**Kick-off: compact autonomous floor scrubber**

Shops, clinics and schools want hard floors washed and dried while people walk about, without tying up a cleaner. We need a compact autonomous floor scrubber for them. It sells through dealers, whose fitters service it. Plan on 1,500 a year. It is a premium product: days in use matter more than cost, but tooling must suit the volume.

**Work**
- Clean at least 900 m² an hour, never faster than 3.5 km/h.
- Pick up grit in the same pass, and sweep beyond its own right side.
- Use at least 12 litres of water per filling.
- Run 3 hours on 24 V, at an average of 320 W.

**Size**
- Pass a 700 mm gap. At most 750 mm long and 850 mm high, everything fitted.
- At most 80 kg dry.

**Floors and people**
- Climb and hold on 8% ramps; cross 8 mm sills.
- Stop within 250 mm on the level if power fails, and before a stair edge.
- Stop when its front is touched with 40 N.
- One failed contact must not defeat the stop button.
- For pushing by hand, a grip 850 to 1,050 mm high that bears 300 N and folds away.

**Dock (existing product)**
- Two charging contacts at the rear, 420 mm high, 110 mm between centres, 40 A.
- Two 25 mm water couplings, 260 mm high, 153 mm each side of the middle: filling left, draining right.

**Care**
- Cleaners empty grit, change brushes and take off the squeegee without tools.
- Fitters reach the electronics with the tanks in place.

We have laser cutting, press brakes, welding, CNC turning and milling, powder coating and an assembly hall. Regular suppliers cover plastics moulding of all kinds, castings, forgings, extrusions, pressings, rubber, foam, springs, gears, plating, looms and circuit boards.

The designer's answer:

## What the floor asks for

At 2.8 km/h, a 380 mm scrubbing track cleans 0.38 × 2,800 = 1,064 m²/h. I calculate with 91 kg all-up: 69 kg dry, 17 litres of water and an allowance.

- 8% ramp: 91 × 9.81 × 0.08 = 71 N, plus about 13 N of rolling drag.
- 8 mm sill under a 75 mm castor carrying an estimated 300 N: 300 × 23.2 / 29.5 = 235 N.
- Handle: 300 N at the grip, 320 mm from its pivots.

## Fitting it all under one small body

The drive wheels stand at the rear and one castor in front. Between the tyres and the castor's swing 208 mm of length is left. Battery, fan and pumps lie on the base plate, with the tanks on a tray above.

| Choice | Taken | Alternative | Why it loses |
|---|---|---|---|
| Scrubbing | Two 76 mm counter-rotating rollers and a grit hopper, 192 mm long together | One 380 mm disc, or two of 190 mm | One doesn't fit in 208 mm; two fit, but push grit aside and leave no room for a hopper |
| Drive | Hub motors | Geared motors inboard | A motor 60 mm across and 100 long, behind the wheel bracket, ends 53 mm from the middle and hits the squeegee's links, which reach out to 60 |
| Pressing the brushes | Deck's own weight, actuator pin floating in a slot | Actuator fixed to the deck | Pressure would change with every dip in the floor |
| Tanks | Side by side | One behind the other | Used water would shift weight on and off the castor; side by side it moves the balance at most about 20 mm off the middle, and one mould serves both |
| Panels | Injection moulded | Thermoformed | Thermoforming gives no screw bosses behind the face |

## Scrubbing and drying

The rollers run at 3,000 / 4 = 750 rpm through toothed belts. The rear one throws grit over the hopper's low front wall. Eight 1.2 mm jets wet the front roller. A side broom sweeps out to 323 mm from the middle, 54 mm past the body.

Deck and squeegee each hang on parallel links and rise 22 mm. At work the actuator's pin stands 9 mm up a 16 mm slot, so each can follow the floor 9 mm down and 7 mm up. The squeegee also swings 8° each way, which is all the wheels allow. Its suction channel has a roof only 19 mm above the floor at work, to keep the air fast.

| Axis | Needs | Has |
|---|---|---|
| Each drive wheel, 8% ramp, with 20 N of squeegee drag | (84 + 20) × 0.0825 / 2 = 4.3 N m | 5 rated, 15 peak |
| Each roller | 35 N × 0.5 × 0.038 = 0.67 N m | 0.95 |
| Deck lift | about 70 N | 300 N |
| Squeegee lift | about 40 N | 300 N |
| Side broom | to be measured | 0.9 N m, or 9 N at 100 mm radius |

The friction of 0.5 for bristles and blades and the deck's and squeegee's weights are estimates. Sealed 12 × 28 × 8 bearings carry the rollers.

Each wheel hangs outside a 5 mm bracket. Under a full tank it carries about 336 N, 56 mm from the bracket's middle: 336 × 56 = 18,800 N mm. Across the axle hole that gives 18,800 / 244 = 77 MPa, against 235 for the steel.

## Stopping, and not falling downstairs

Spring-applied brakes close when the drive supply dies. They give 2 × 8 / 0.0825 = 194 N, which stops 91 kg from 0.78 m/s in 143 mm; delays bring that to an estimated 190. A lever on each brake frees its wheel for pushing by hand. The front drop sensors see the floor 270 mm ahead of the castor. The rear ones look only 75 mm behind the drive wheels, so the controller holds reversing to 0.2 m/s, which takes about 21 mm; 0.4 would take about 62. They also stand 61 mm nearer the middle than the tyres, so a stair edge over about 40° askew would reach a tyre before the stop: the machine therefore backs up only over floor it has just crossed, or into its dock.

The stop button has two contacts. One drops the contactor that feeds the drives; the other disables both wheel drivers.

The bumper slides 8 mm on two guide screws. Its two springs push 9 N each at rest and about 11 N each at 2 mm, where the switches trip.

## The handle

A folded U of 30 × 15 × 1.5 mm tube sees 150 × 272 / 938 = 44 MPa where it meets its knuckles, of about 170 for 6063-T6. Two 6 mm pins per side stop it after 70°, each with 48 / 0.023 = 2.1 kN. That bends them with 2,087 × 3.5 / 21.2 = 345 MPa, so they are hardened and yield only well above 1,000. The raised grip is 924 mm high.

## Making 1,500 a year

| Pieces | Material | Process and what it asks |
|---|---|---|
| Base plate, frames, bulkhead, tray, brackets | Mild steel S235, 2, 3 and 5 mm | Laser cut, bent, powder coated; one bend radius per thickness; clinch nuts in the large thin sheets |
| Deck, forks, yokes, carrier, squeegee arm | Stainless 304 | Laser cut and bent; link-pin holes reamed in line after bending |
| Shafts, stubs, pins | Stainless 303 | Turned |
| Bearing housings, hubs | Aluminium 6061-T6 | Turned, anodised |
| Knuckles; handle | Aluminium 6061-T6; 6063-T6 | Milled; bent tube |
| Outer panels, hatch, slot liner, belt cover | ABS | Injection moulded, drafted |
| Lid, lidar pod, mask, collar | PC-ABS | Injection moulded, slides for side holes |
| Bumper, skirts, hopper | PP | Injection moulded |
| Squeegee body; blades | PA6-GF30; natural rubber | Injection moulded; die cut |
| Side broom | TPU, 1.6 mm | Injection moulded |
| Tanks | HDPE, 4 mm | Rotation moulded; mouth and ports milled |
| Tank covers; gaskets | PC; foam | Injection moulded; die cut |
| Charging contacts | Copper | Laser cut, nickel plated |
| Control board | FR4, four layers | Assembled board |

Bought: hub motors, castor, roller and broom motors, actuators, fan, pumps, valves, battery, computer, lidars, cameras, sensors, screen, gas spring, hinges and brushes.

## Leads and hoses

Battery current passes a 60 A fuse and the main switch to the board. Leads cross the bulkhead through five grommets or pass round its sides. The deck's leads have slack, and a loop between the tank necks pays out as the lid opens. The suction hose stays at the rear; rubber cuffs take up the tanks' scatter.

## Building and opening it

1. Base plate with actuators, rear wall, valves, battery, pumps and fan; then side frames and tray.
2. Deck and squeegee, built on the bench and hung on their links.
3. Wheels, castor, broom, skirts, hopper, hatch and bumper.
4. Bulkhead with all its electronics, then top frame, collar and handle.
5. Tanks, lid and, last, the outer panels.

The panels come off in reverse with tanks and lid in place. A magnetic hatch on the right uncovers the hopper, and two thumb screws free the plate that holds the rollers. Two knobs release the squeegee body.

## Against the brief

- **Area and speed:** met; 1,064 m²/h without overlap, at 2.8 km/h, and still 902 with 58 mm of it.
- **Grit and right side:** layout meets both; pick-up to be tested.
- **Water:** met by estimate, 13.4 litres between the sensors. The recovery tank's sensor trips at about 13.3, as two pipes stand in the water, so it can end a run 0.1 early.
- **3 hours at 320 W:** to be tested. 960 Wh / 320 W = 3.0 h leaves no reserve, and batteries fade with age, so a larger one must go in; its size and place have to be worked out. The fan at its 150 W rating and the rollers at 105 W on their shafts leave less than 65 W for the rest, so the controller runs the fan below its rating; how far, and whether the floor still dries, the test must show.
- **Size:** met; 684 × 602 × 750 mm with broom and squeegee at their widest.
- **Mass:** not shown yet. A piece-by-piece tally gives about 72.5 kg, over the 69 kg budget, and the parts still missing come on top. They must be added up and the machine weighed; above 74 kg dry, the sums for 91 kg must be done again.
- **Ramp:** met; each wheel needs 4.3 N m of its 5, and the brakes hold 194 N against 71.
- **Sill:** torque suffices at its peak: 364 N against 235 for the castor, and 15 N m against 336 × 0.0354 = 11.9 when a drive wheel itself climbs. That wheel needs a grip of about 0.48; to be tested wet. The broom has no lift and must fold over the sill.
- **Power-failure stop:** 190 mm estimated. The tyres need a grip of at least 194 / 593 = 0.33 for it, and about 0.5 as braking shifts weight to the castor, so it is to be tested wet. Down an 8% ramp it would be about 270, so the controller holds the speed there to 0.7 m/s, which takes about 225.
- **Stair edge:** 80 mm in hand going forward, if the wet tyres grip as above; to be tested. If they slip, tyres with more wet grip must replace them. Slowing to 2.4 km/h instead would leave 0.38 × 2,400 = 912 m²/h, which 6 mm of overlap brings below 900.
- **Touch:** missed in part. Only the bumper feels a touch, up to 176 mm high; the shell, the lidar pod and the broom don't. The bumper needs about 22 N for its springs; friction and plungers are to be measured. Pressure-sensitive strips must cover the front above it, pod included, and stop the machine below 40 N; how they run round the camera's brow, the sensors and the lidars has to be worked out. The broom must fold back to the bumper at under 10 N, which with the springs' 22 leaves 8 for friction and plungers; to be measured.
- **Stop button:** missed in part. Two separate channels stop the wheel drives, but if the contactor's contact fails, brakes and brushes rely on the board, which reads both contacts; to be tested. So the second contact must also drop a second contactor, in series with the first; its place and its leads have to be worked out.
- **Handle:** height met, and it folds down level round the back. Tube and pins bear 300 N by the sums above, and the pins press on the 2 mm side frame with 2,087 / 12 = 174 MPa, of 235; to be proof loaded. That holds for pushing. Missed for pulling: a backward pull folds the handle down, as only friction keeps it up. With the brakes freed on a ramp the machine could then run away, so a latch must hold the raised handle against a 300 N pull as well, which is 300 × 0.32 = 96 N m at the pivots. Where it fits between knuckles, collar and lid has to be worked out.
- **Dock:** contacts and couplings at the given places, 40 Ah at 40 A in about an hour, through 10 mm² leads. The drain hose stands nearly 30 mm further back than the contacts beside it; if the dock doesn't clear it, the hose must move.
- **Tool-free care:** met for hopper, rollers and squeegee; missed for the side broom, whose three screws need a key. So do the squeegee's blades. A bayonet hub, freed by a twist of the hand, must replace the broom's screws; its catch has to be worked out.
- **Electronics:** met; they sit on the front of the bulkhead, bare once the panels are off, with the tanks in place.
- **Cost and days in use:** not costed. Whether the moulds pay at 1,500 a year, and how long motors, belts, brushes and blades last, is still to be worked out.

Other weak spots: the loaded tray sags an estimated 1.6 mm of the 3 between it and the battery strap, to be measured under full tanks. The board's clock crystal has a long 28 mm track, which must be shortened, and the moulds' shut-offs and gates need the toolmaker's review.

The model that follows doesn't have the touch strips, the handle's latch, the second contactor, the bayonet hub or the larger battery yet, nor the controller's software with its speed limits. All must be in before its release.

design.py (build123d, millimetres) builds the pieces and their assembly, and ends with product, the parts list, where each made piece names the folder of its shop programs. Its other words: bodies: what moves as one, the first standing still; joins: how the copies of a body hold; joints: a tree, each at 0 in the pose drawn; stops: copies that meet at the end of a range; loops: pins that close a linkage; couples: gears, screws, belts and cables; followers: pushed along until they touch; rolls: how it runs on the floor; springs: their two ends; cables: drawn only; order: each copy with the way it comes from, and how far; show: about six seconds of the product at work; along: threaded on before the wire is fixed; carries: the load of its use; yearly: how many are made in a year; spec: the ratings, loads, sizes and flows of such a product; drives: what moves each axis. Part 1 of 5:

FILE: design.py
"""Compact autonomous scrubber-dryer. +x is the direction of travel, +y its left, z up from the floor."""
import math
from functools import cache

from build123d import *


# ---------------------------------------------------------------- sizes: the skin
FAR = 900
WALL = 3
SEAM = 0.5
DRAFT = math.tan(math.radians(0.6))
BOSS_D, PILOT = 8, 3.3  # for ST4.2 screws
SMALL_BOSS_D, SMALL_PILOT = 7, 2.7  # for ST3.5 screws

# Plan outlines run anticlockwise; a corner is (x, y, radius, radius of the bow to the next corner; 0 is straight).
SKIRT_Z, BASE_TOP = 33, 176
BROOM_AT = (243, -210)
BASE_PLAN = [(160, 158, 103, 1600), (-226, 180, 74, 0), (-226, -180, 74, 1950), (*BROOM_AT, 44, -65), (167, -112, 103, 800)]
BASE_TOP_PLAN = [(143, 139, 108, 900), (-207, 176, 77, 0), (-207, -176, 77, 1200), (233, -204, 32, -70), (150, -109, 103, 750)]
BASE_BEVEL, BACK_STEEPER = 0.85, 15  # run over rise of the bevel round the top, and how much less it spreads at the back
BUMPER_X, BUMPER_TRAVEL = 155, 8  # its rear edge, and how far a knock pushes it back
# Toward the front, skirts and base plate are drawn in, so that the bumper slides back over them
SKIRT_PLAN = [(152, 151, 103, 1200), (-226, 180, 74, 0), (-226, -180, 74, 1450), (235, -200, 44, -65), (159, -104, 103, 800)]
SKIRT_TOP_PLAN = [(135, 131, 108, 760), (-207, 176, 77, 0), (-207, -176, 77, 980), (222, -193, 32, -70), (142, -101, 103, 750)]
ARCH = [(-122, SKIRT_Z), (-155, 39), (-182, 62), (-213, 92), (-255, 111), (-303, 121)]  # over the squeegee
HATCH = [(-106, 0), (-106, 112), (-93, 119), (-93, 137), (-7, 137), (-7, 116), (143, 116), (143, 0)]
FLAP_X, FLAP_W, FLAP_SLIT = 262, 88, 2.5

BODY_TOP = 643
BODY_LOW = [(142, 139, 115, 1500), (-207, 176, 70, 0), (-207, -176, 70, 1500), (142, -139, 115, 700)]
BODY_HIGH = [(95, 126, 110, 1500), (-192, 150, 70, 0), (-192, -150, 70, 1500), (95, -126, 110, 700)]
PROUD, LAP_PROUD, LAP, CREASE = 7.5, 3.6, 9, 32  # the white panels stand off the dark ones, bevel in and lap over them
FRONT_SEAM, REAR_SEAM = 66.5, 145  # bearings from straight ahead
WHITE_EDGE = [(0, 459, 0), (33.5, 460, 3), (42, 511, 4), (56.5, 573, 6), (66, 580, 3), (135, 603, 3), (180, 603, 0)]  # bearing, height, blend
SLOT_TOP, SLOT_END = 245, 74  # the lidar slot
SLOT_WALL, SLOT_FOOT = [(69, 257), (187, 36)], BASE_TOP + 1
LIGHT_Y, LIGHT_Z, LIGHT = 117, 195, (143, 18, 2)
EYE_D = 13  # the small round sensors
SLOT_EYE = (215, 223)
VENT_X, VENT_Z, VENT_PITCH, VENT_SLOT = 157, 365, (8, 11.5), (3, 10.5)
SHELL_EYE = (154, 259)
BLISTER_X, BLISTER_Z = -146, 527
SIDE_WINDOW_X, SIDE_WINDOW_Z, SIDE_WINDOW = 88, 623, (13, 26)
SONAR_Y, SONAR_Z, SONAR_RING, SONAR_PITCH, SONAR_D = 126, 613, (54, 31), 25, 19
MASK_EYE_Z = 478
HOOD = [(208, 190, 590, 641), (226, 176, 596, 640), (241, 142, 603, 633), (250, 112, 608, 624), (253, 98, 610, 619)]  # x, width, from z, to z
HOOD_WINDOW = (88, 599, 606)
HOOD_EAR, HOOD_DIP, RELIEF = ((64, 86), (597, 632)), (96, 625), 1  # shallow facets: at each end, and in the middle of the top

LID_Z, LID_TOP = 644, 699
LID_ROWS = [(0, LID_Z, 0), (0, 654, 0.32), (0.03, 657.5, 0.4), (0.96, 697.4, 0), (1, 698.7, 0), (1, LID_TOP, 3)]  # share of the bevel, z, inset
DORMER_W, DORMER_TOP = 250, 680  # carries the hinges
LINER_Z = 648
LID_PLAN = [(75, 118, 80, 1500), (-180, 138, 55, 0), (-180, -138, 55, 1500), (75, -118, 80, 900)]
SCREEN_X, SCREEN, SCREEN_BODY = -41, (182, 312, 2), (164, 294, 14)
GRIP_X, GRIP = -168, (46, 136, 14)  # finger recess
LID_SEAM_X, LID_SEAM, SCREEN_BEZEL = -142, (2, 0.8), (5, 0.5)
STOP_AT = (131, -30)
BUTTONS, BUTTON_D = [(84, -24), (18, 176)], 12
POD_X, POD_W, POD_Z, POD_R = (164, 281), 74, (661, 677, 728), 13
POD_FINS, FIN_PITCH = 7, 5.5
POD_SLIT = ((232, 250), (675, 677))
DOME_X, DOME_D, HEIGHT = 240, 43, 750
HANDLE_X, HANDLE_Z, HANDLE_Y, HANDLE_BACK, HANDLE_R, HANDLE_TUBE = 26, 623, 254, -294, 110, (15, 30, 1.5)
HANDLE_SWING = 70
KNUCKLE_R, KNUCKLE_T, KNUCKLE_L, KNUCKLE_PLUG, KNUCKLE_DOT = 17, 20, 48, 28, (-23, -10)
PIVOT_D, FRICTION_T = 32, 1
BROOM_R, BROOM_TOP_R, BROOM_TOP, BROOM_RIM = 116, 72, 29, 3
BROOM_T, BROOM_VANES = 1.6, 24  # so thin that it folds up at a ramp or a sill

# ---------------------------------------------------------------- sizes: the frame
THIN, SHEET, THICK = 2, 3, 5  # steel sheet
BEND_R = {THIN: 2, SHEET: 4, THICK: 5}
CLEAR = {3: 3.4, 4: 4.5, 5: 5.5, 6: 6.6}
CLINCH = {4: (5.4, 7.9, 2), 5: (6.4, 8.7, 2), 6: (8.7, 11, 4)}  # self-clinching nuts: hole, body, height
PLATE_TOP = BASE_TOP - WALL
PLATE_Z = PLATE_TOP - THICK
FLANGE = 24
FRAME_Y, FRAME_TOP = 222, BODY_TOP - WALL - SHEET
REAR_X, BULKHEAD_X = -248, 165  # inner faces
TRAY_TOP = 316
TRAY_Z = TRAY_TOP - THIN
SIDE_FRAME = [(-190, PLATE_TOP), (72, PLATE_TOP), (72, 258, 8), (120, 290, 8), (120, 400, 8), (100, 575, 8), (84, FRAME_TOP - 8), (84, FRAME_TOP), (-100, FRAME_TOP), (-100, FRAME_TOP - 8), (-165, 570, 8), (-190, 380, 8)]
SIDE_WINDOWS = [((-115, -35), (400, 535)), ((5, 70), (400, 535))]
BATTERY_DOOR = ((-162, 6), (0, TRAY_Z - 1))  # the battery slides out sideways with its strap
BULKHEAD = [(50, PLATE_TOP), (50, 254, 6), (240, 254, 8), (240, 310, 8), (226, 400, 8), (235, 414, 6), (235, 434, 6), (221, 447, 8), (196, 560, 8), (190, 612, 8), (150, FRAME_TOP - 8), (150, FRAME_TOP)]
REAR_WALL = [(182, PLATE_TOP), (182, 400, 8), (165, FRAME_TOP - 8), (165, FRAME_TOP)]
REAR_WINDOW = ((-95, 95), (385, 560))
TOP_OPENING = ((-228, 162), (-200, 200))
BASE_OPENING, SKIRT_FLANGE_X = [(-252, 186), (-194, 227), (FAR, 227)], 55
BUMPER_GUIDE, GUIDE_D, GUIDE_L = (116, 138), 6, 5  # shoulder screws in slots of the bumper's top
BUMPER_PAD_X, BUMPER_PAD_Y, BUMPER_PAD, BUMPER_SPRING_Z = 250, 145, (40, 46), 142  # springs and switches press on these pads inside the bumper
BUMPER_SPRING, BUMPER_SPRING_L = (9, 0.9, 10), (30, 38)  # outside, wire, coils; fitted and free: 9 N each at rest, 17 N pushed in
PANEL_HOLE, PANEL_STAND = 10, 5.5  # a grommet for a ball stud, and the stud from the frame's inner face to the panel's boss
DROP_Y, DROP_Z, DROP_TILT, DROP_TAB = 211, 256, 45, (42, 22)  # the front drop sensors see the floor 270 ahead of the castor, in the tyres' tracks
REAR_DROP_AT, DOCK_EYE_Z = (-220, 150), 470
HOSE_NOTCH_Y, HOSE_NOTCH_X, HOSE_NOTCH_Z = (-72, 34), -243, 246
HINGE_Y, HINGE_W, HINGE_T, HINGE_BARREL, HINGE_PITCH, HINGE_STRIP_T, LID_SWING = 85, 60, 7, 16, 36, 6, 85
STRUT_L, STRUT_TUBE, STRUT_EYE, LUG_REACH = 430, 234, 12, 16  # the lid's gas spring: length when out, tube, width of the eyes; a lug from seat to pin
BEAM_X, BEAM_SCREW_Y, BEAM = -130, 209, (36, 16)  # carries the gas spring across the lid

# ---------------------------------------------------------------- sizes: running gear
AXLE_X, WHEEL_R, WHEEL_Y, WHEEL_W, TYRE_T = -145, 82.5, 189, 45, 10
AXLE_D, AXLE_FLATS, AXLE_SHOULDER, AXLE_END = 16, 12, 158, 139
BRAKE_D, BRAKE_L, BRAKE_DISC = 90, 27, (80, 21, 24)  # the disc: diameter and faces; two brakes of 8 N m stop 91 kg from 0.78 m/s in 190 mm, delays included
CASTOR_X, CASTOR_H, CASTOR_R, CASTOR_TRAIL, CASTOR_PLATE, CASTOR_PITCH, CASTOR_LEG = 206, 100, 37.5, 23, 60, 48, 50
BROOM_FACE = 60  # the gear motor's flange
BROOM_HUB_D, BROOM_PCD, BROOM_BRACKET_W = 36, 26, 56

# ---------------------------------------------------------------- sizes: the two lifts
LIFT, REACH, FLOAT = 22, 12, 16  # the stroke above and below the floor; lost motion in the cheeks' slots
SINK = 3  # bristles and blades bend so far: at work they can still follow the floor 9 down and 7 up
LINK_RUN, LINK_DROP, LINK_APART = 110, 18, 26
LINK_L, LINK_TILT = math.hypot(LINK_RUN, LINK_DROP), math.degrees(math.atan2(LINK_DROP, LINK_RUN))
HANGER_X, HANGER_PINS, HANGER_Z = -90, 15, 122
DECK_PIN_X, CARRIER_X = HANGER_X + HANGER_PINS + LINK_RUN, HANGER_X - HANGER_PINS - LINK_RUN
LOW_PIN_Z = HANGER_Z - LINK_DROP
FORK_Y, YOKE_Y, PIN_D, PIN_SHANK, PIN_BORE, BUSH_D = 62, 60, 8, 7.96, 8.02, 10  # a yoke with its bushes has 2 of side play in the forks
ACTUATOR_TOP, CHEEK_Y = 286, 18.5

# ---------------------------------------------------------------- sizes: scrubbing deck
ROLLERS_X, ROLLER_R, ROLLER_Y, CORE_D = (22, 100), 38, (-215, 165), 46
DECK_X, DECK_Y, ROOF = (-58, 142), (-220, 170), 90
DECK_LOW = 10  # its lowest hard edge: the rollers serve until they are worn to 66
BELT_PITCH, PINION_TEETH, PULLEY_TEETH, BELT_W, BELT_Y = 3, 12, 48, 9, 187  # HTD 3M
BELT_CENTRES, MOTOR_SLIDE = 76.05, (-2, 1)  # for a belt of 82 teeth; the motors slide in slots to tension it
MOTOR_Z, MOTOR_W, MOTOR_L, MOTOR_PITCH = ROLLER_R + BELT_CENTRES, 42, 98, 31  # NEMA 17 flange
BEARING = (12, 28, 8)  # 6001
HOUSING_D, HOUSING_FLANGE, HOUSING_PCD, HOUSING_L = 36, (50, 4), 43, 29
DRIVE_PIN_Y, SHAFT_Y, SHAFT_FLAT = 136, (126, 201), (8, 0.5)
HOPPER_X, HOPPER_Z, HOPPER_LIP, HOPPER_RIM = (-48, -19), (14, 78), 50, (5.5, 2.5)
HOPPER_GRIP_Y, HOPPER_DRAINS = -261, 8
HOPPER_BARB_Y, HOPPER_BARB, HOPPER_BARB_L = -150, 1.2, 8  # on its springy rear wall, 0.7 more than the rails' play; it clicks into a notch of the rail
SPRAY_X, SPRAY_TUBE, SPRAY_Y, SPRAY_JETS, JET_D, SPRAY_INLET = 130, (15, 2), (-208, 158), 8, 1.2, -42

# ---------------------------------------------------------------- sizes: squeegee
BLADE_T, BLADE_H, BAND_T, BAND_Z = 3, 51, 2, (19, 60)
FRONT_ARC, REAR_ARC = (-279, 2200), (-307, 1000)  # the body's faces: x in the middle, radius
SQUEEGEE_Y, BLADE_Y, FRONT_BLADE_Y, SQUEEGEE_Z = 246, 270, 228, (18, 62)
CHANNEL_TOP, CHIMNEY_Y, CHANNEL_Y, DAM_Z = 22, 13, 185, 7  # the low roof of the suction channel, and the walls that shut its ends
BAND_SCREWS_Y, BAND_SCREW_Z = ((-170, -98, -33, 33, 98, 170), (-217, -110, -30, 30, 110, 217)), 42  # front and rear
BAND_GRIP = BAND_T + BLADE_T + WALL + 0.3
KNOB_AT, KNOB_D, INSERT_D = (-279, 197), 15, 7
SPOUT_X, SPOUT_TOP = -293, 92
SWING, SWING_STOP_R, SWING_BORE = 8, 29, 16  # the drive wheels leave no more
SWING_PLAY, SWING_SLOT = 0.5, 10.8  # before the arm is coated
SUPPORT_X, SUPPORT_Y, SUPPORT_R = -250, 105, 20
SUPPORT_Z = SUPPORT_R + SINK  # the wheels touch down when the blades lean back by 35 degrees

# ---------------------------------------------------------------- sizes: water, air and power
TANK_X, TANK_W, TANK_Y, TANK_TOP, TANK_WALL, TANK_R = (-226, 119), 194, 101, 610, 4, (32, 25)  # 17 L to the neck
TANK_RIBS, TANK_RIB_PITCH, TANK_RIB = 3, 82, (35, 230, 14)  # beads that stiffen each side against the vacuum
TANK_NECK, TANK_MOUTH, MOUTH_R, TANK_FEET = 622, ((-198, 91), 120), 28, (-122, 5)  # the feet stand clear of the battery strap
PIPE_D, FAN_PIPE_D, PIPE_WALL, HOSE_D = 25, 32, 2, 31
SUCTION_AT, FAN_AT, OUTLET_AT, VALVE_AT, DRAIN_AT = (-178, -95), (64, -97), (64, 100), (-184, 153), (-184, -50)
PIPE_Z, PIPE_TOP, VALVE_Z = 298, 599, 260
CUFF_T, CUFF_BORE, CUFF_TOP = 3, 0.94, 311  # rubber cuffs and elbows are stretched by 6% over the pipes, and take up the tanks' scatter
DRAIN_Z, DRAIN_X, DRAIN_LEAN, DRAIN_HOSE_Y, DRAIN_CLIP_Z, DRAIN_CAP_D = 278, -297, 55, -112, 555, 28
LOW_Z, FULL_Z, RECOVERY_FULL_Z = 372, 598, 550  # the level sensors; the air draws the float shut 6 above the last
FAN_Z, FAN_D, FAN_PCD = 188, 104, 76
FAN_OUTLET, EXHAUST_Y, EXHAUST_END = (-35, 72), -178, 155  # the outlet across and up from the fan's foot; its elbow leads the wet air out under the base plate
BATTERY_X, BATTERY_W, BATTERY_H, STRAP_W = (-158, 2), 300, 134, 40
STRAP_Y, BATTERY_PAD, BATTERY_STOP_Y = BATTERY_W / 2 + 2.5, (3, 2), 78  # the pad: free and squeezed
TERMINALS_X, TERMINAL_Y, TERMINAL_Z, CHARGE_Z = (-28, -128), 164, 243, 205  # plus and minus, of the load port and of the charge port
DATA_Z, FUSE_Z, FUSE_PITCH = 278, 240, 76
PUMP_AT, SOLENOID_AT, DOSER_AT = (46, 163), (140, 14), (75, 76)
BOTTLE_X, BOTTLE_Y, BOTTLE_H, HOLDER_Z = (122, 156), (20, 160), 240, 445
SWITCH_AT, CONTACT_Y, CONTACT_Z, CONTACT = (82, 268), 55, 420, (70, 24, 2)
POST_D, POST_L, LUG_T = 12, 8, 1.5  # a brass sleeve carries the current from each contact through the panel
BOARD_Z, BOARD, BOARD_LIFT, BOARD_PITCH = 487, (170, 110, 1.6), 8, (80, 100)
LIDAR_X, LIDAR_W, LIDAR_Z = 222, 62, (184, 218, 252)
DOME_BASE, CAMERA_AT, CAMERA_TILT, CAMERA = 686, (217, 615), 40, (90, 24, 22)
CABLE_PORTS, CABLE_PORT_D, SMALL_PORT_D = [(y, 282) for y in (-175, -70, 70, 175)] + [(-75, 570)], 40, 25

# Where the leads plug into the control board: across and up from its middle
SOCKETS = {
    "right wheel": (-66, -40), "fan": (-48, -40), "rear roller": (-30, -40), "front roller": (-12, -40), "left wheel": (12, -40),
    "drive rail": (28, -42), "contactor": (42, -42), "plus": (56, -42), "minus": (70, -42),
    "broom": (-72, -6), "deck lift": (-56, -6), "squeegee lift": (-40, -6), "pump": (-24, -6), "solenoid": (-10, -6), "doser": (4, -6),
    "drain valve": (26, -6), "fill valve": (40, -6), "coil": (54, -6), "converter": (70, -6),
    "right bus": (-66, 44), "stop": (-48, 44), "buttons": (-32, 44), "mask bus": (-15, 44), "computer": (14, 44), "floor bus": (31, 44), "lights": (48, 44), "left bus": (65, 44), "bumper": (76, 24), "battery": (-76, 24),
}


# ---------------------------------------------------------------- shapes that many pieces share
UP, DOWN, AHEAD, BACK, LEFT, RIGHT = (0, 0, 1), (0, 0, -1), (1, 0, 0), (-1, 0, 0), (0, 1, 0), (0, -1, 0)
STANDING = (Align.CENTER, Align.CENTER, Align.MIN)
SIDES = (1, -1)


def facing(point, way):
    """A place whose z axis points the given way; its x axis is level, and forward if that way is vertical or straight to a side."""
    way = Vector(way).normalized()
    across = Vector(1, 0, 0) if abs(way.Z) > 0.999 or abs(way.Y) > 0.9999 else Vector(0, 0, 1).cross(way)
    return Plane(point, across, way).location


def block(x, y, z):
    """A box between two values on each axis."""
    x, y, z = sorted(x), sorted(y), sorted(z)
    return Solid.make_box(x[1] - x[0], y[1] - y[0], z[1] - z[0], Plane((x[0], y[0], z[0])))


def drill(places, d, depth, back=0):
    """Holes that go from each place against its z axis."""
    add([Solid.make_cylinder(d / 2, depth + back, Plane(at).offset(-depth)) for at in places], mode=Mode.SUBTRACT)


def arcs(corners):
    """The corners and bows of a plan outline, each as (centre, radius, first angle, last angle)."""
    bows = []
    for (x0, y0, r0, bow), (x1, y1, r1, _) in zip(corners, corners[1:] + corners[:1]):
        a, b = complex(x0, y0), complex(x1, y1)
        span, way = abs(b - a), (b - a) / abs(b - a)
        if not bow:
            bows.append((None, 0, *[math.atan2(-way.real, way.imag)] * 2))
            continue
        along = ((bow - r0) ** 2 - (bow - r1) ** 2 + span ** 2) / (2 * span)
        centre = a + way * complex(along, math.copysign(math.sqrt((bow - r0) ** 2 - along ** 2), bow))
        bows.append((centre, bow, *[math.atan2(n.imag, n.real) for n in ((a - centre) / (bow - r0), (b - centre) / (bow - r1))]))
    chain = [part for k, (x, y, r, _) in enumerate(corners) for part in ((complex(x, y), r, bows[k - 1][3], bows[k][2]), bows[k])]
    return [(c, r, a, a + math.remainder(b - a, math.tau)) for c, r, a, b in chain if c is not None]


def plan(corners, z, inset=0):
    """A plan outline as a face at height z, drawn in by inset."""
    runs = [[Vector(c.real + (r - inset) * math.cos(t), c.imag + (r - inset) * math.sin(t), z) for t in (a, (a + b) / 2, b)] for c, r, a, b in arcs(corners)]
    edges = []
    for run, after in zip(runs, runs[1:] + runs[:1]):
        edges.append(Edge.make_three_point_arc(*run))
        if (run[2] - after[0]).length > 0.01:
            edges.append(Edge.make_line(run[2], after[0]))
    return Face(Wire(edges))


def ruled(*faces):
    return Solid.make_loft([face.outer_wire() for face in faces], ruled=True)


def body_plan(z):
    f = (z - BASE_TOP) / (BODY_TOP - BASE_TOP)
    return [tuple(u + (v - u) * f for u, v in zip(low, high)) for low, high in zip(BODY_LOW, BODY_HIGH)]


@cache
def body(inset, z0=BASE_TOP - 60, z1=BODY_TOP + 60):
    """The upper body, solid, drawn in by inset from the dark panels' face."""
    return ruled(plan(body_plan(z0), z0, inset), plan(body_plan(z1), z1, inset))


def skin(bearing, z, inset=0):
    """The point of the upper body at that bearing and height."""
    way, corners = complex(math.cos(math.radians(bearing)), math.sin(math.radians(bearing))), body_plan(z)
    for c, r, a, b in arcs(corners):
        foot = c / way
        if abs(foot.imag) < r - inset and (reach := foot.real + math.sqrt((r - inset) ** 2 - foot.imag ** 2)) > 0:
            normal = way * reach - c
            if abs(math.remainder(math.atan2(normal.imag, normal.real) - (a + b) / 2, math.tau)) <= (b - a) / 2 + 1e-9:
                break
    else:
        reach = (corners[1][0] - corners[1][2] + inset) / way.real  # the flat back
    return Vector(way.real * reach, way.imag * reach, z)


def seat(z, inset=0, x=None, y=None, side=1):
    """The place on the upper body at height z and at the given x (on one side) or y (in front), its z axis outward."""
    low, high = (0, 145 * side) if y is None else (-FRONT_SEAM, FRONT_SEAM)
    for _ in range(30):
        mid = (low + high) / 2
        low, high = (mid, high) if (skin(mid, z, inset).X > x if y is None else skin(mid, z, inset).Y < y) else (low, mid)
    here = skin(mid, z, inset)
    return facing(here, (skin(mid + 0.1, z, inset) - here).cross(skin(mid, z + 1, inset) - here))


def white_edge(bearing):
    """Height of the white panels' upper edge: straight runs with blended corners."""
    at = abs(math.remainder(bearing, 360))
    slopes = [(z1 - z0) / (a1 - a0) for (a0, z0, _), (a1, z1, _) in zip(WHITE_EDGE, WHITE_EDGE[1:])]
    z = WHITE_EDGE[0][1] + slopes[0] * at
    for (corner, _, blend), before, after in zip(WHITE_EDGE[1:], slopes, slopes[1:]):
        past = at - corner
        z += (after - before) * (past if past > blend else max(past + blend, 0) ** 2 / (4 * blend))
    return z


def band(first, last, section, step=1.5):
    """A panel round the upper body between two bearings; section(bearing) lists its corners as (inset, z), inset None near the middle of the body."""
    count = round((last - first) / step)
    bearings = [first + (last - first) * k / count for k in range(count + 1)]
    middle = lambda a, z: Vector(20 * math.cos(math.radians(a)), 20 * math.sin(math.radians(a)), z)
    rows = [[middle(a, z) if inset is None else skin(a, z, inset) for inset, z in section(a)] for a in bearings]
    rails = [Edge.make_spline(list(points), parameters=list(range(count + 1))) for points in zip(*rows)]
    faces = [Face.make_surface_from_curves(a, b) for a, b in zip(rails, rails[1:] + rails[:1])]
    return Solid(Shell(faces + [Face(Wire.make_polygon(rows[k])) for k in (0, -1)])).fix()


def white_section(bottom, top_fall):
    """A white panel from its lower edge over the crease to its upper edge, which falls outward by top_fall."""
    def section(bearing):
        top = white_edge(bearing)
        outside = [(-PROUD, bottom), (-PROUD, top - CREASE), (-LAP_PROUD, top)]
        return outside + [(WALL - LAP_PROUD, top + top_fall), (WALL - PROUD, top - CREASE), (WALL - PROUD, bottom - top_fall)]
    return section


def bosses(places, reach, d=BOSS_D):
    """Drafted screw bosses that grow from each place against its z axis."""
    return [Solid.make_cone(d / 2, d / 2 + reach * DRAFT, reach, Plane(at * Rot(180, 0, 0))) for at in places]


def pilots(places, depths, d=PILOT, slope=DRAFT / 2):
    add([Solid.make_cone(d / 2, d / 2 - depth * slope, depth, Plane(at * Rot(180, 0, 0))) for at, depth in zip(places, depths)], mode=Mode.SUBTRACT)


def rounded(x, y, z, r):
    """A level rectangle with round corners, as a face."""
    with BuildSketch(Plane.XY.offset(z)) as face:
        with Locations((sum(x) / 2, sum(y) / 2)):
            RectangleRounded(abs(x[1] - x[0]), abs(y[1] - y[0]), r)
    return face.sketch.face()


def tapered(x, y, z, r, inset=0, slope=DRAFT):
    """A round-cornered box that narrows from z[0] toward z[1], drawn in by inset."""
    level = lambda h, d: rounded((x[0] + d, x[1] - d), (y[0] + d, y[1] - d), h, max(r - d, 0.5))
    return ruled(level(z[0], inset), level(z[1], inset + abs(z[1] - z[0]) * slope))


def about(middle, size):
    return middle - size / 2, middle + size / 2


def laid(axis, u, v, w):
    """The point (u, v) of a drawing seen along an axis, at w on that axis."""
    return Vector({"x": (w, u, v), "y": (u, w, v), "z": (u, v, w)}[axis])


def prism(axis, corners, span, r=0):
    """A polygon drawn out along an axis; a corner is (u, v) or (u, v, radius)."""
    points, runs = [laid(axis, *corner[:2], min(span)) for corner in corners], []
    for k, (corner, here) in enumerate(zip(corners, points)):
        a, b, radius = (points[k - 1] - here).normalized(), (points[(k + 1) % len(points)] - here).normalized(), (*corner, r)[2]
        half = math.radians(a.get_angle(b)) / 2
        cut = radius / math.tan(half)
        runs.append([here + a * cut, here + (a + b).normalized() * (radius / math.sin(half) - radius), here + b * cut] if cut > 1e-3 else [here])
    edges = []
    for run, after in zip(runs, runs[1:] + runs[:1]):
        edges += [Edge.make_three_point_arc(*run)] if len(run) > 1 else []
        edges += [Edge.make_line(run[-1], after[0])] if (run[-1] - after[0]).length > 1e-4 else []
    return Solid.extrude(Face(Wire(edges)), laid(axis, 0, 0, max(span) - min(span)))


def window(axis, u, v, span, r):
    return prism(axis, [(u[0], v[0]), (u[1], v[0]), (u[1], v[1]), (u[0], v[1])], span, r)


def rod(axis, at, span, d):
    return Solid.make_cylinder(d / 2, max(span) - min(span), Plane(laid(axis, *at, min(span)), z_dir=laid(axis, 0, 0, 1)))


def strip(axis, path, t, span):
    """Bent sheet: one face follows the path, the metal lies to its left, all bends have the shop's radius for t."""
    points = [complex(*p) for p in path]
    ways = [(b - a) / abs(b - a) for a, b in zip(points, points[1:])]
    near, far = [], []
    for p, before, after in zip(points, ways[:1] + ways, ways + ways[-1:]):
        turn, q = (after / before).imag, p + 1j * t * (before + after) / (1 + (after / before).real)
        bent = abs(turn) > 1e-6
        near.append((p.real, p.imag, bent * (BEND_R[t] + t * (turn > 0))))
        far.append((q.real, q.imag, bent * (BEND_R[t] + t * (turn < 0))))
    return prism(axis, near + far[::-1], span)


def both_sides(half):
    """An outline that is symmetric about u = 0, from its half."""
    return half + [(-corner[0], *corner[1:]) for corner in half[::-1]]


def turned(profile, mode=Mode.ADD):
    """Revolves a profile of (diameter, z) about the z axis, into the part that is being built."""
    revolve(Face(Wire.make_polygon([(d / 2, 0, z) for d, z in profile])), Axis.Z, mode=mode)


def mirrored(part):
    with BuildPart() as other:
        mirror(part, about=Plane.XZ)
    return other.part


# ---------------------------------------------------------------- places
def around(at, pcd, count, first=0):
    return [at * Rot(0, 0, first + 360 * k / count) * Pos(pcd / 2, 0, 0) for k in range(count)]


def grid(at, across, up=0):
    return [at * Pos(u, v, 0) for u in {-across / 2: 0, across / 2: 0} for v in {-up / 2: 0, up / 2: 0}]


def each(places, offsets):
    return [at * offset for at in places for offset in offsets]


def on_arc(arc, y, z, proud=0):
    """A place on a face of the squeegee at y; its z axis points forward."""
    x, radius = arc
    way = Vector(-math.sqrt(radius ** 2 - y ** 2), y, 0) / radius
    return facing(Vector(x + radius, 0, z) + way * (radius + proud), -way)


def on_back(y, z, inset=0):
    """A place on the flat back of the upper body."""
    return facing(skin(180, z, inset) + Vector(0, y, 0), Vector(0, 1, 0).cross(skin(180, z) - skin(180, z + 1)))


def slot_x(y):
    (x0, y0), (x1, y1) = SLOT_WALL
    return x0 + (x1 - x0) * (abs(y) - y0) / (y1 - y0)


def on_slot(y, z):
    (x0, y0), (x1, y1) = SLOT_WALL
    return facing((slot_x(y), y, z), (y0 - y1, math.copysign(x1 - x0, y), 0))


def on_bulkhead(y, z):
    return facing((BULKHEAD_X + THIN, y, z), AHEAD)


FLIP = Rot(180, 0, 0)
WHEELS = [facing((AXLE_X, side * AXLE_SHOULDER, WHEEL_R), (0, side, 0)) for side in SIDES]
WHEEL_BRACKETS = [Pos(AXLE_X, side * AXLE_SHOULDER, PLATE_Z) * Rot(0, 0, 90 - 90 * side) for side in SIDES]
WHEEL_BRACKET_HOLES = grid(Pos(0, -36, -THICK) * FLIP, 64, 22)
CASTOR = Pos(CASTOR_X, 0, CASTOR_H)
BROOM = Pos(*BROOM_AT, 0)
YOKES = [Pos(HANGER_X + way * HANGER_PINS, 0, HANGER_Z + rise) * Rot(0, 0, 90 - 90 * way) * Rot(0, LINK_TILT, 0) for way in SIDES for rise in (0, LINK_APART)]
LINK_PINS = [facing((x, -FORK_Y - SHEET, z + rise), RIGHT) for x, z in ((HANGER_X + HANGER_PINS, HANGER_Z), (HANGER_X - HANGER_PINS, HANGER_Z), (DECK_PIN_X, LOW_PIN_Z), (CARRIER_X, LOW_PIN_Z)) for rise in (0, LINK_APART)]
BUSHES = each(YOKES, [facing((x, side * YOKE_Y, 0), (0, side, 0)) for x in (0, LINK_L) for side in SIDES])
ACTUATORS = [Pos(x, 0, LOW_PIN_Z + LINK_APART) for x in (DECK_PIN_X, CARRIER_X)]
CHEEKS = [Pos(x, side * CHEEK_Y, PLATE_TOP) * Rot(0, 0, 90 - 90 * side) for x in (DECK_PIN_X, CARRIER_X) for side in SIDES]
CHEEK_HOLES = grid(Pos(0, 21, SHEET), 20)
TOP_PINS = [facing((x, -CHEEK_Y - SHEET, ACTUATOR_TOP), RIGHT) for x in (DECK_PIN_X, CARRIER_X)]
DRIVE_Y = DECK_Y[1] + SHEET  # the drive plate's outer face
IDLER_Y = DECK_Y[0] - SHEET
HOUSINGS = [facing((x, DRIVE_Y, ROLLER_R), LEFT) for x in ROLLERS_X]
HOUSING_HOLES = around(Pos(0, 0, HOUSING_FLANGE[1]), HOUSING_PCD, 4, 45)
ROLLERS = [facing((x, 0, ROLLER_R), LEFT) for x in ROLLERS_X]
MOTORS = [facing((x, DECK_Y[1], MOTOR_Z), LEFT) for x in ROLLERS_X]
STUBS = [facing((x, DECK_Y[0], ROLLER_R), LEFT) for x in ROLLERS_X]
ARM_Z = SQUEEGEE_Z[1]
CARRIER_Z = ARM_Z + SHEET + 1  # above the thrust washer
SUPPORTS = [facing((SUPPORT_X, side * SUPPORT_Y, SUPPORT_Z), (0, side, 0)) for side in SIDES]
KNOBS = [Pos(KNOB_AT[0], side * KNOB_AT[1], ARM_Z + SHEET) for side in SIDES]
PIVOTS = [facing((HANDLE_X, side * (FRAME_Y + THIN), HANDLE_Z), (0, side, 0)) for side in SIDES]
KNUCKLE_Y = HANDLE_Y - KNUCKLE_T / 2
KNUCKLES = [facing((HANDLE_X, side * KNUCKLE_Y, HANDLE_Z), (0, side, 0)) for side in SIDES]
STOP_PIN_R, STOP_PIN = 11.5, (6, 28)
STOP_HOLES = around(Pos(), 2 * STOP_PIN_R, 2)
PIVOT_BOSSES = [at * Rot(0, 0, side * HANDLE_SWING / 2) for at, side in zip(PIVOTS, SIDES)]
HINGES = [on_back(side * HINGE_Y, (BODY_TOP + LID_Z) / 2) for side in SIDES]
HINGE_STRIP = on_back(0, (BODY_TOP + LID_Z) / 2) * Pos(0, HINGE_PITCH / 2, -WALL)
LID_AXIS = Axis((on_back(0, (BODY_TOP + LID_Z) / 2) * Pos(0, 0, HINGE_BARREL / 2)).position, RIGHT)
BEAM_Z = LINER_Z + THIN
# The gas spring is fully out when the lid is open; shut, it lies just past dead centre.
STRUT_HEAD = Vector(BEAM_X, 0, BEAM_Z - LUG_REACH)
STRUT_OPEN = LID_AXIS.position + (STRUT_HEAD - LID_AXIS.position).rotate(Axis.Y, -LID_SWING)
STRUT_FOOT = Vector(BULKHEAD_X - LUG_REACH, 0, STRUT_OPEN.Z - math.sqrt(STRUT_L ** 2 - (BULKHEAD_X - LUG_REACH - STRUT_OPEN.X) ** 2))
STRUT, STRUT_SHUT = Plane(STRUT_HEAD, STRUT_FOOT - STRUT_HEAD, LEFT).location, (STRUT_FOOT - STRUT_HEAD).length
LUGS = [Pos(BEAM_X, 0, BEAM_Z), Pos(BULKHEAD_X, 0, STRUT_FOOT.Z) * Rot(0, 90, 0)]
LUG_HOLES = [Pos(0, y, -SHEET) * FLIP for y in (-26, -40)]
LUG_PIN = facing((0, -STRUT_EYE / 2, -LUG_REACH), LEFT)
VALVES = [Pos(VALVE_AT[0], side * VALVE_AT[1], VALVE_Z) for side in SIDES]
FAN = Pos(*FAN_AT, FAN_Z)
CONTACTS = [on_back(side * CONTACT_Y, CONTACT_Z, -PROUD) for side in SIDES]
POSTS = [at * Pos(0, 0, CONTACT[2]) * FLIP for at in CONTACTS]
DRAIN_CLIP = on_back(DRAIN_HOSE_Y, DRAIN_CLIP_Z, -PROUD)
EXHAUST = Pos(FAN_AT[0] + FAN_OUTLET[0], EXHAUST_Y, FAN_Z + FAN_OUTLET[1])
BATTERY_STOPS = [Pos(x, side * BATTERY_STOP_Y, PLATE_TOP) * Rot(0, 0, turn) for x, turn in zip(BATTERY_X, (180, 0)) for side in SIDES]
BATTERY_STOP_HOLES = grid(Pos(13, 0, THIN), 0, 20)
FUSE = facing((sum(BATTERY_X) / 2, STRAP_Y + THIN, FUSE_Z), LEFT)
COMPUTER, CONTACTOR, CONVERTER = on_bulkhead(-88, 379), on_bulkhead(45, 345), on_bulkhead(55, 397)
DRIVERS = [on_bulkhead(side * 132, 484) for side in SIDES]
CONTROL_BOARD = on_bulkhead(0, BOARD_Z) * Pos(0, 0, BOARD_LIFT)
BOARD_HOLES = [Pos(k * BOARD_PITCH[0], side * BOARD_PITCH[1] / 2, BOARD[2]) for k in (-1, 0, 1) for side in SIDES]
SPEAKER = facing((BULKHEAD_X, -208, VENT_Z + 8), BACK)
CAMERA_PLACE = facing((CAMERA_AT[0], 0, CAMERA_AT[1]), (math.cos(math.radians(CAMERA_TILT)), 0, -math.sin(math.radians(CAMERA_TILT)))) * Pos(0, 0, -CAMERA[2] / 2)
LEVEL_SPOTS = [(-15, LOW_Z), (-50, FULL_Z), (-15, RECOVERY_FULL_Z)]
LEVEL_SENSORS = [facing((x, side * FRAME_Y, z), (0, -side, 0)) for side, (x, z) in zip((1, 1, -1), LEVEL_SPOTS)]
DROP_BRACKETS = [Pos(BULKHEAD_X + THIN, side * DROP_Y, DROP_Z) for side in SIDES]
DROP_BRACKET_HOLES = [facing((THIN, 0, z), AHEAD) for z in (30, 44)]
DROP_KNEE = Pos(12, 0, 0) * Rot(0, -DROP_TILT, 0)
DROP_SEAT = DROP_KNEE * Pos(DROP_TAB[1] - 9, 0, 0) * Rot(180, 0, 90)
DROP_SENSORS = each(DROP_BRACKETS, [DROP_SEAT]) + [Pos(REAR_DROP_AT[0], side * REAR_DROP_AT[1], PLATE_Z) * Rot(180, 0, 90) for side in SIDES]
DROP_HOLES = grid(Pos(0, 0, 3), 32)
GUIDES = [Pos(BUMPER_GUIDE[0], side * BUMPER_GUIDE[1], PLATE_TOP) for side in SIDES]
BUMPER_BRACKETS = [Pos(BUMPER_PAD_X - BUMPER_SPRING_L[0], side * BUMPER_PAD_Y, PLATE_Z) for side in SIDES]
BUMPER_BRACKET_HOLES = grid(Pos(-18, 0, -SHEET) * FLIP, 0, 26)
SPRING_SEAT, SWITCH_SEAT = [facing((0, y, BUMPER_SPRING_Z - PLATE_Z), AHEAD) for y in (-11, 9)]
BUMPER_SPRINGS, BUMP_SWITCHES = each(BUMPER_BRACKETS, [SPRING_SEAT]), each(BUMPER_BRACKETS, [SWITCH_SEAT])
SWITCH_HOLES = grid(Pos(0, 0, 3), 0, 26)
CATCHES = [Pos(x, y, PLATE_Z) for x, y in ((-78, -255), (131, -249))]
MAGNET_DROP = 68

# Every screw: its group, its kind, and the place where its head bears
M3, M4, M4_LONG, M5, M5_LONG = "Screw M3x8", "Screw M4x8", "Screw M4x12", "Screw M5x8", "Screw M5x10"
M6, M6_SUNK, M6_CAP = "Screw M6x10", "Screw M6x16", "Screw M6x12"
ST, ST_SHORT, THUMB, BALL = "Screw ST4.2x13", "Screw ST3.5x9.5", "Thumb screw", "Ball stud"
under_plate = lambda spots, t=0: [facing((x, y, PLATE_Z - t), DOWN) for x, y in spots]
on_plate = lambda spots, t: [Pos(x, y, PLATE_TOP + t) for x, y in spots]
paired = lambda spots: [(x, side * y) for x, y in spots for side in SIDES]
behind_bulkhead = lambda spots: [facing((BULKHEAD_X, side * y, z), BACK) for y, z in spots for side in SIDES]
FIXINGS = {
    "wheel brackets": (M5_LONG, each(WHEEL_BRACKETS, WHEEL_BRACKET_HOLES)),
    "castor bracket": (M5, under_plate(paired([(CASTOR_X + dx, CASTOR_LEG + 24) for dx in (-22, 22)]), SHEET)),
    "castor": (M6, grid(CASTOR * Pos(0, 0, -2) * FLIP, CASTOR_PITCH, CASTOR_PITCH)),
    "hanger": (M5, under_plate([(HANGER_X, y) for y in (-44, -15, 15, 44)], SHEET)),
    "cheeks": (M5, each(CHEEKS, CHEEK_HOLES)),
    "broom bracket": (M5_LONG, under_plate([(BROOM_AT[0] + dx, BROOM_AT[1] + dy) for dx in (-75, -57) for dy in (-8, 16)], THICK)),
    "broom motor": (M3, around(BROOM * Pos(0, 0, BROOM_FACE - THICK) * FLIP, 28, 4, 45)),
    "broom": (M4, around(BROOM * Pos(0, 0, BROOM_TOP - BROOM_T) * FLIP, BROOM_PCD, 3, 60)),
    "catches": (M5, each(CATCHES, [Pos(0, dy, -SHEET) * FLIP for dy in (15, 28)])),
    "front drop sensors": (M3, each(DROP_SENSORS[:2], DROP_HOLES)),
    "rear drop sensors": (M3, each(DROP_SENSORS[2:], DROP_HOLES)),
    "drop brackets": (M4, each(DROP_BRACKETS, DROP_BRACKET_HOLES)),
    "bumper brackets": (M5, each(BUMPER_BRACKETS, BUMPER_BRACKET_HOLES)),
    "bump switches": (M3, each(BUMP_SWITCHES, SWITCH_HOLES)),
    "side frames": (M5, on_plate(paired([(x, FRAME_Y - 12) for x in (-176, 20, 54)]), THIN)),
    "rear wall": (M5, on_plate(paired([(REAR_X + 12, y) for y in (95, 165)]), THIN)),
    "battery strap": (M5, on_plate(paired([(sum(BATTERY_X) / 2 + dx, BATTERY_W / 2 + 20) for dx in (-10, 10)]), THIN)),
    "battery stops": (M5, each(BATTERY_STOPS, BATTERY_STOP_HOLES)),
    "fan": (M4_LONG, around(facing((*FAN_AT, PLATE_Z), DOWN), FAN_PCD, 3)),
    "pump": (M4, grid(Pos(*PUMP_AT, PLATE_TOP + 3) * Rot(0, 0, 90), 52)),
    "solenoid": (M4, grid(Pos(*SOLENOID_AT, PLATE_TOP + 3) * Rot(0, 0, 90), 48)),
    "doser": (M4, grid(Pos(*DOSER_AT, PLATE_TOP + 3), 54)),
    "valves": (M4, each(VALVES, grid(facing((REAR_X - THIN - VALVE_AT[0], 0, 0), BACK), 0, 44))),
    "main switch": (M4, grid(facing((REAR_X - THIN, *SWITCH_AT), BACK), 0, 48)),
    "tray rear": (M5, [facing((REAR_X + THIN, y, TRAY_TOP + 13), AHEAD) for y in (-150, 0, 150)]),
    "tray front": (M5, [facing((BULKHEAD_X - THIN, y, TRAY_TOP + 13), BACK) for y in (-175, 0, 175)]),
    "tray sides": (M5, [facing((x, side * (FRAME_Y + THIN), TRAY_TOP + 13), (0, side, 0)) for x in (-165, -35, 95) for side in SIDES]),
    "level sensors": (M4, each(LEVEL_SENSORS, grid(Pos(0, 0, -THIN) * FLIP, 0, 24))),
    "skirts": (M4, on_plate(paired([(-172, 241), (-50, 244), (38, 242), (-270, 110)]), WALL)),
    "side panels": (BALL, [facing((x, side * FRAME_Y, z), (0, -side, 0)) for x, z in ((-172, 362), (98, 362), (-108, 556), (80, 540)) for side in SIDES]),
    "rear panel": (M4, [facing((REAR_X - THIN - WALL, side * 145, z), BACK) for z in (365, 560) for side in SIDES]),
    "hose clip": (M4, [DRAIN_CLIP * Pos(0, 0, 0.8)]),
    "contacts": (M4_LONG, each(CONTACTS, grid(Pos(0, 0, CONTACT[2]), 50))),
    "slot liner": (ST, behind_bulkhead([(24, 190), (24, 230)])),
    "mask": (BALL, behind_bulkhead([(180, 598), (187, 538)])),
    "front shell": (ST, behind_bulkhead([(233, 290), (230, 425)])),
    "lidar": (M3, grid(Pos(LIDAR_X, 0, LIDAR_Z[2] + THIN), 44, 44)),
    "lidar bracket": (M4, grid(on_bulkhead(0, LIDAR_Z[2] + 20) * Pos(0, 0, THIN), 40)),
    "camera": (M3, grid(CAMERA_PLACE * Pos(0, 0, -THIN) * FLIP, 45)),
    "camera bracket": (M4, grid(on_bulkhead(0, 586) * Pos(0, 0, THIN), 44)),
    "computer": (M4, grid(COMPUTER * Pos(0, 0, 3), 142, 70)),
    "contactor": (M4, grid(CONTACTOR * Pos(0, 0, 3), 54)),
    "converter": (M4, grid(CONVERTER * Pos(0, 0, 3), 76)),
    "drivers": (M4, each(DRIVERS, grid(Pos(0, 0, 3), 0, 88))),
    "board": (M3, each([CONTROL_BOARD], BOARD_HOLES)),
    "speaker": (M4, grid(SPEAKER * Pos(0, 0, 3), 0, 54)),
    "bottle holder": (M4, [facing((BULKHEAD_X - THIN, y, HOLDER_Z), BACK) for y in (BOTTLE_Y[0] - 14, BOTTLE_Y[1] + 14)]),
    "top frame": (M5, [Pos(x, y, FRAME_TOP + SHEET) for x, y in paired([(BULKHEAD_X + 15, 40), (BULKHEAD_X + 15, 130)])]),
    "collar": (M4_LONG, [Pos(x, y, BODY_TOP) for x, y in paired([(-85, FRAME_Y - 12), (65, FRAME_Y - 12), (REAR_X + 11, 30), (REAR_X + 11, 145)])]),
    "collar hinge": (M6_SUNK, each(HINGES, grid(Pos(0, -HINGE_PITCH / 2, HINGE_T), HINGE_PITCH))),
    "lid hinge": (M6_SUNK, each(HINGES, grid(Pos(0, HINGE_PITCH / 2, HINGE_T), HINGE_PITCH))),
    "lid liner": (ST, [facing((x, y, LINER_Z), DOWN) for x, y in paired([(176, 112), (40, 218), (-241, 160)])]),
    "lid beam": (ST, [facing((BEAM_X, side * BEAM_SCREW_Y, LINER_Z), DOWN) for side in SIDES]),
    "lid lug": (M5, each(LUGS[:1], LUG_HOLES)),
    "frame lug": (M5, each(LUGS[1:], LUG_HOLES)),
    "dome foot": (ST_SHORT, grid(facing((128, 10.5, DOME_BASE - THIN), DOWN), 26, 25)),
    "dome": (M3, grid(facing((DOME_X, 0, DOME_BASE - THIN), DOWN), 48, 36)),
    "pod": (ST, grid(facing((198, 0, DOME_BASE - THIN), DOWN), 0, 44)),
    "knuckles": (M4, each(KNUCKLES, [Pos(-KNUCKLE_L - KNUCKLE_PLUG / 2, 0, (KNUCKLE_T - HANDLE_TUBE[0]) / 2) * FLIP])),
    "drive plate": (M5, [facing((x, DRIVE_Y, ROOF + 13), LEFT) for x in (-44, -22, sum(ROLLERS_X) / 2)]),
    "housings": (M3, each(HOUSINGS, HOUSING_HOLES)),
    "motors": (M3, each(MOTORS, grid(Pos(0, 0, SHEET), MOTOR_PITCH, MOTOR_PITCH))),
    "belt cover": (M3, [facing((sum(ROLLERS_X) / 2, DRIVE_Y + 2.5, z), LEFT) for z in (34, 76)]),
    "deck fork": (M5, grid(Pos(DECK_PIN_X, 0, ROOF + SHEET), 22, 70)),
    "stubs": (M6, each(STUBS, [Pos(0, 0, -SHEET) * FLIP])),
    "idler plate": (THUMB, [facing((x, IDLER_Y, ROOF + 13), RIGHT) for x in (-30, 94)]),
    "front band": (M4_LONG, [on_arc(FRONT_ARC, y, BAND_SCREW_Z, -BLADE_T - BAND_T) for y in BAND_SCREWS_Y[0]]),
    "rear band": (M4_LONG, [on_arc(REAR_ARC, y, BAND_SCREW_Z, BLADE_T + BAND_T) * FLIP for y in BAND_SCREWS_Y[1]]),
    "swing stop": (M6_CAP, [facing((CARRIER_X + SWING_STOP_R, 0, CARRIER_Z), DOWN)]),
}

# Thin sheet carries self-clinching nuts: for each group of screws, the piece that has them and the depth from the heads to their seat.
NUTS = {
    "castor": ("Castor bracket", 5), "tray rear": ("Rear wall", 4), "tray front": ("Bulkhead", 4), "tray sides": ("Tank tray", 4), "top frame": ("Bulkhead", 5), "collar": ("frames", 8),
    "collar hinge": ("Top frame", 13), "lidar bracket": ("Bulkhead", 4), "camera bracket": ("Bulkhead", 4), "bottle holder": ("Bulkhead", 4), "computer": ("Bulkhead", 5), "contactor": ("Bulkhead", 5),
    "drop brackets": ("Bulkhead", 4), "rear panel": ("Rear wall", 5), "converter": ("Bulkhead", 5), "drivers": ("Bulkhead", 5), "speaker": ("Bulkhead", 5), "drive plate": ("Deck hood", 5), "idler plate": ("Deck hood", 5), "deck fork": ("Deck hood", 5),
    "lid lug": ("Lid beam", 5), "frame lug": ("Bulkhead", 5),
}
STUDS = grid(FUSE * Pos(0, 0, -THIN), 0, FUSE_PITCH)


def screws(*groups, side=0):
    return [at for group in groups for at in FIXINGS[group][1] if at.position.Y * side >= 0]


def thread_of(group):
    kind = FIXINGS[group][0]
    return {M3: 3, M4: 4, M4_LONG: 4, M6: 6, M6_SUNK: 6, M6_CAP: 6, ST: 4, ST_SHORT: 4}.get(kind, 5)


def clearance(*groups, side=0, depth=8):
    """Clearance holes for these groups of screws, in the part that is being built."""
    for group in groups:
        drill(screws(group, side=side), CLEAR[thread_of(group)], depth, 0.5)


def tapped(*groups, side=0, depth=10):
    for group in groups:
        drill(screws(group, side=side), thread_of(group), depth)


def nut_holes(*groups, side=0):
    for group in groups:
        drill(screws(group, side=side), CLINCH[thread_of(group)][0], NUTS[group][1] + 0.5)


def screw_tips(*groups):
    """Where screws from below come up through the base plate."""
    return [Pos(at.position.X, at.position.Y, PLATE_TOP) for at in screws(*groups)]


def sunk(places, by):
    return [at * Pos(0, 0, -by) for at in places]


# ---------------------------------------------------------------- the base: bumper, skirts and hatch
@cache
def base_body(inset, low=SKIRT_Z, outline=tuple(BASE_PLAN), top_outline=tuple(BASE_TOP_PLAN)):
    """The base, solid: a drafted wall and a bevel round the top."""
    top, bevel = BASE_TOP - inset, inset * (math.hypot(1, BASE_BEVEL) - BASE_BEVEL)
    wall = ruled(plan(outline, low, inset + (low - SKIRT_Z) * DRAFT), plan(outline, BASE_TOP + 5, inset + (BASE_TOP + 5 - SKIRT_Z) * DRAFT))
    foot = [(x + BACK_STEEPER * (x < 0), y, r, bow) for x, y, r, bow in top_outline]
    crown = ruled(*[plan(corners, z, bevel - spread * BASE_BEVEL) for corners, z, spread in ((foot, low - 5, 45), (foot, top - 45, 45), (top_outline, top, 0))])
    return wall & crown


def skirt_body(inset, low=SKIRT_Z):
    return base_body(inset, low, tuple(SKIRT_PLAN), tuple(SKIRT_TOP_PLAN))


def opening(half, r):
    """A way through the top of the base, from its left half."""
    return prism("z", half + [(corner[0], -corner[1], *corner[2:]) for corner in half[::-1]], (PLATE_Z - 5, FAR), r)


def slot_floor(inset):
    """What lies inside the skirts' bevel, where the bumper's top is the floor of the lidar slot."""
    return Solid.extrude(plan(SKIRT_TOP_PLAN, PLATE_TOP - 1, inset), (0, 0, 10)) & block((SKIRT_FLANGE_X, FAR), (-FAR, FAR), (0, FAR))


def arch(lift=0):
    curve = Edge.make_spline([(x, -FAR, z + lift) for x, z in ARCH])
    end, start = curve @ 1, curve @ 0
    rest = Wire.make_polygon([end, (-FAR, -FAR, end.Z), (-FAR, -FAR, -FAR), (start.X, -FAR, -FAR), start], close=False)
    return Solid.extrude(Face(Wire([curve, *rest.edges()])), (0, 2 * FAR, 0))


def hatch_zone(grow=0, y=(-FAR, -245)):
    """The stepped outline of the hatch; its upright edges lean for draft."""
    middle = (HATCH[2][0] + HATCH[4][0]) / 2
    return prism("y", [(x + (grow - z * DRAFT) * math.copysign(1, x - middle), z + grow) for x, z in HATCH], y, 2)


def hose_notch(grow=0):
    """The way of the suction hose through the back."""
    return window("x", (HOSE_NOTCH_Y[0] - grow, HOSE_NOTCH_Y[1] + grow), (-FAR, HOSE_NOTCH_Z + grow), (-FAR, HOSE_NOTCH_X), 12)


def flap_slit(z):
    """The slit round the flap in the bumper's top."""
    return window("z", (FLAP_X, FAR), about(0, FLAP_W), z, 8).cut(window("z", (FLAP_X + FLAP_SLIT, FAR + 9), about(0, FLAP_W - 2 * FLAP_SLIT), (-FAR, FAR), 6), block((FLAP_X + 13, 2 * FAR), (-FAR, FAR), (-FAR, FAR)))


def bumper_pad(y):
    """A flat wall on two ribs inside the bumper's front."""
    wide, high = BUMPER_PAD
    box = lambda inset, z: tapered((BUMPER_PAD_X - DRAFT * (BASE_TOP - BUMPER_SPRING_Z), 300), about(y, wide + 2), z, 3, inset)
    return box(0, (BASE_TOP, BASE_TOP - high)).cut(tapered((BUMPER_PAD_X, 310), about(y, wide), (BASE_TOP - high - 1, BASE_TOP), 2, 1.8)) & base_body(WALL / 2)


def make_bumper():
    (x, y), behind = BUMPER_GUIDE, lambda at, *r: (slot_x(at) - 4.5, at, *r)
    edge = [(BULKHEAD_X + THIN + BUMPER_TRAVEL + 1, 48), behind(58), behind(y - 14), (x - 10, y - 9, 7), (x - 10, y + 9, 7), behind(y + 36), behind(300), (-FAR, 300)]
    with BuildPart() as bumper:
        add(base_body(0))
        add(base_body(WALL, SKIRT_Z - 5), mode=Mode.SUBTRACT)
        add(block((BUMPER_X, FAR), (-FAR, FAR), (0, FAR)).fuse(slot_floor(3)), mode=Mode.INTERSECT)
        add([bumper_pad(side * BUMPER_PAD_Y) for side in SIDES])
        add([flap_slit((PLATE_Z - 20, FAR)), opening(edge, 2)], mode=Mode.SUBTRACT)
        # The slots are wide, so that a knock on a corner skews it and trips that side's switch
        add([window("z", (x - GUIDE_D / 2, x + GUIDE_D / 2 + BUMPER_TRAVEL), about(side * y, GUIDE_D + 1), (PLATE_Z, FAR), GUIDE_D / 2) for side in SIDES], mode=Mode.SUBTRACT)
    return bumper.part


def bumper_way(grow=0):
    """Cut from the skirts' top, where the bumper's top slides back."""
    return block((BUMPER_X - BUMPER_TRAVEL - 1 - grow, FAR), (-FAR, FAR), (PLATE_TOP - 1 - grow, FAR))


def skirt(side):
    with BuildPart() as part:
        add(skirt_body(0))
        add(block((-FAR, BUMPER_X + 2), (side * SEAM / 2, side * FAR), (0, FAR)), mode=Mode.INTERSECT)
        add([skirt_body(WALL, SKIRT_Z - 5), opening(BASE_OPENING, 4), slot_floor(2), arch(), hose_notch()], mode=Mode.SUBTRACT)
        add(bumper_way(), mode=Mode.SUBTRACT)
        if side < 0:
            add(hatch_zone(), mode=Mode.SUBTRACT)
            drill(screw_tips("catches"), 7, 0.8, 0.8)  # reliefs
        clearance("skirts", side=side)
    return part.part


def make_left_skirt():
    return skirt(1)


def make_right_skirt():
    return skirt(-1)


MAGNETS = each(CATCHES, [facing((0, -THIN, -MAGNET_DROP), LEFT)])


def make_hatch():
    with BuildPart() as hatch:
        add(skirt_body(0))
        add(skirt_body(WALL, SKIRT_Z - 5), mode=Mode.SUBTRACT)
        add(hatch_zone(-2 * SEAM), mode=Mode.INTERSECT)
        add([boss & skirt_body(WALL / 2) for boss in bosses(MAGNETS, 20, 15)])
        drill(MAGNETS, 10.2, 3)
        add([Solid.make_cylinder(4, 20, Plane(at).offset(-20)) & skirt_body(WALL - 0.3) for at in MAGNETS], mode=Mode.SUBTRACT)
    return hatch.part


# ---------------------------------------------------------------- the upper body
def screw_bosses(places, inset, stand=THIN):
    """Bosses from a wall of the frame out to a panel whose face lies at inset, cored down to its wall."""
    seats = sunk(places, stand)
    add([boss & body(inset + WALL / 2) for boss in bosses(seats, 60)])
    depths = []
    for at in seats:
        depth = 8
        while (p := (at * Pos(0, 0, -depth)).position) and math.hypot(p.X, p.Y) < math.hypot(*tuple(skin(math.degrees(math.atan2(p.Y, p.X)), p.Z, inset + WALL + 1.5))[:2]):
            depth += 0.5
        depths.append(min(depth, 11 * PILOT))
    pilots(seats, depths)


def along(point, way, back=0):
    return facing(point, way) * Pos(0, 0, -back)


def vent_slots(side):
    """Staggered slots over the speaker; on the left they let air into the electronics bay."""
    spots = [(VENT_X + VENT_PITCH[0] * (k - (4 + row % 2) / 2), VENT_Z + VENT_PITCH[1] * (row - 2)) for row in range(5) for k in range(5 + row % 2)]
    inner = lambda x, z: seat(z, WALL - PROUD, x=x).position.Y - 2
    return [window("y", about(x, VENT_SLOT[0]), about(z, VENT_SLOT[1]), (side * inner(x, z), side * 400), VENT_SLOT[0] / 2) for x, z in spots]


FRONT_EYE = along(seat(SHELL_EYE[1], -PROUD, y=SHELL_EYE[0]).position, AHEAD, 0.5)
DOCK_EYE = along(on_back(0, DOCK_EYE_Z, -PROUD).position, BACK, 0.5)


def make_front_shell():
    with BuildPart() as shell:
        add(band(-FRONT_SEAM + 0.05, FRONT_SEAM - 0.05, white_section(SLOT_TOP, 0.1)))
        screw_bosses(screws("front shell"), -PROUD)
        drill([FRONT_EYE], EYE_D + 0.2, 20, 20)
        add([slot for side in SIDES for slot in vent_slots(side)], mode=Mode.SUBTRACT)
    return shell.part


BLISTER = seat(BLISTER_Z, -PROUD, x=BLISTER_X).position
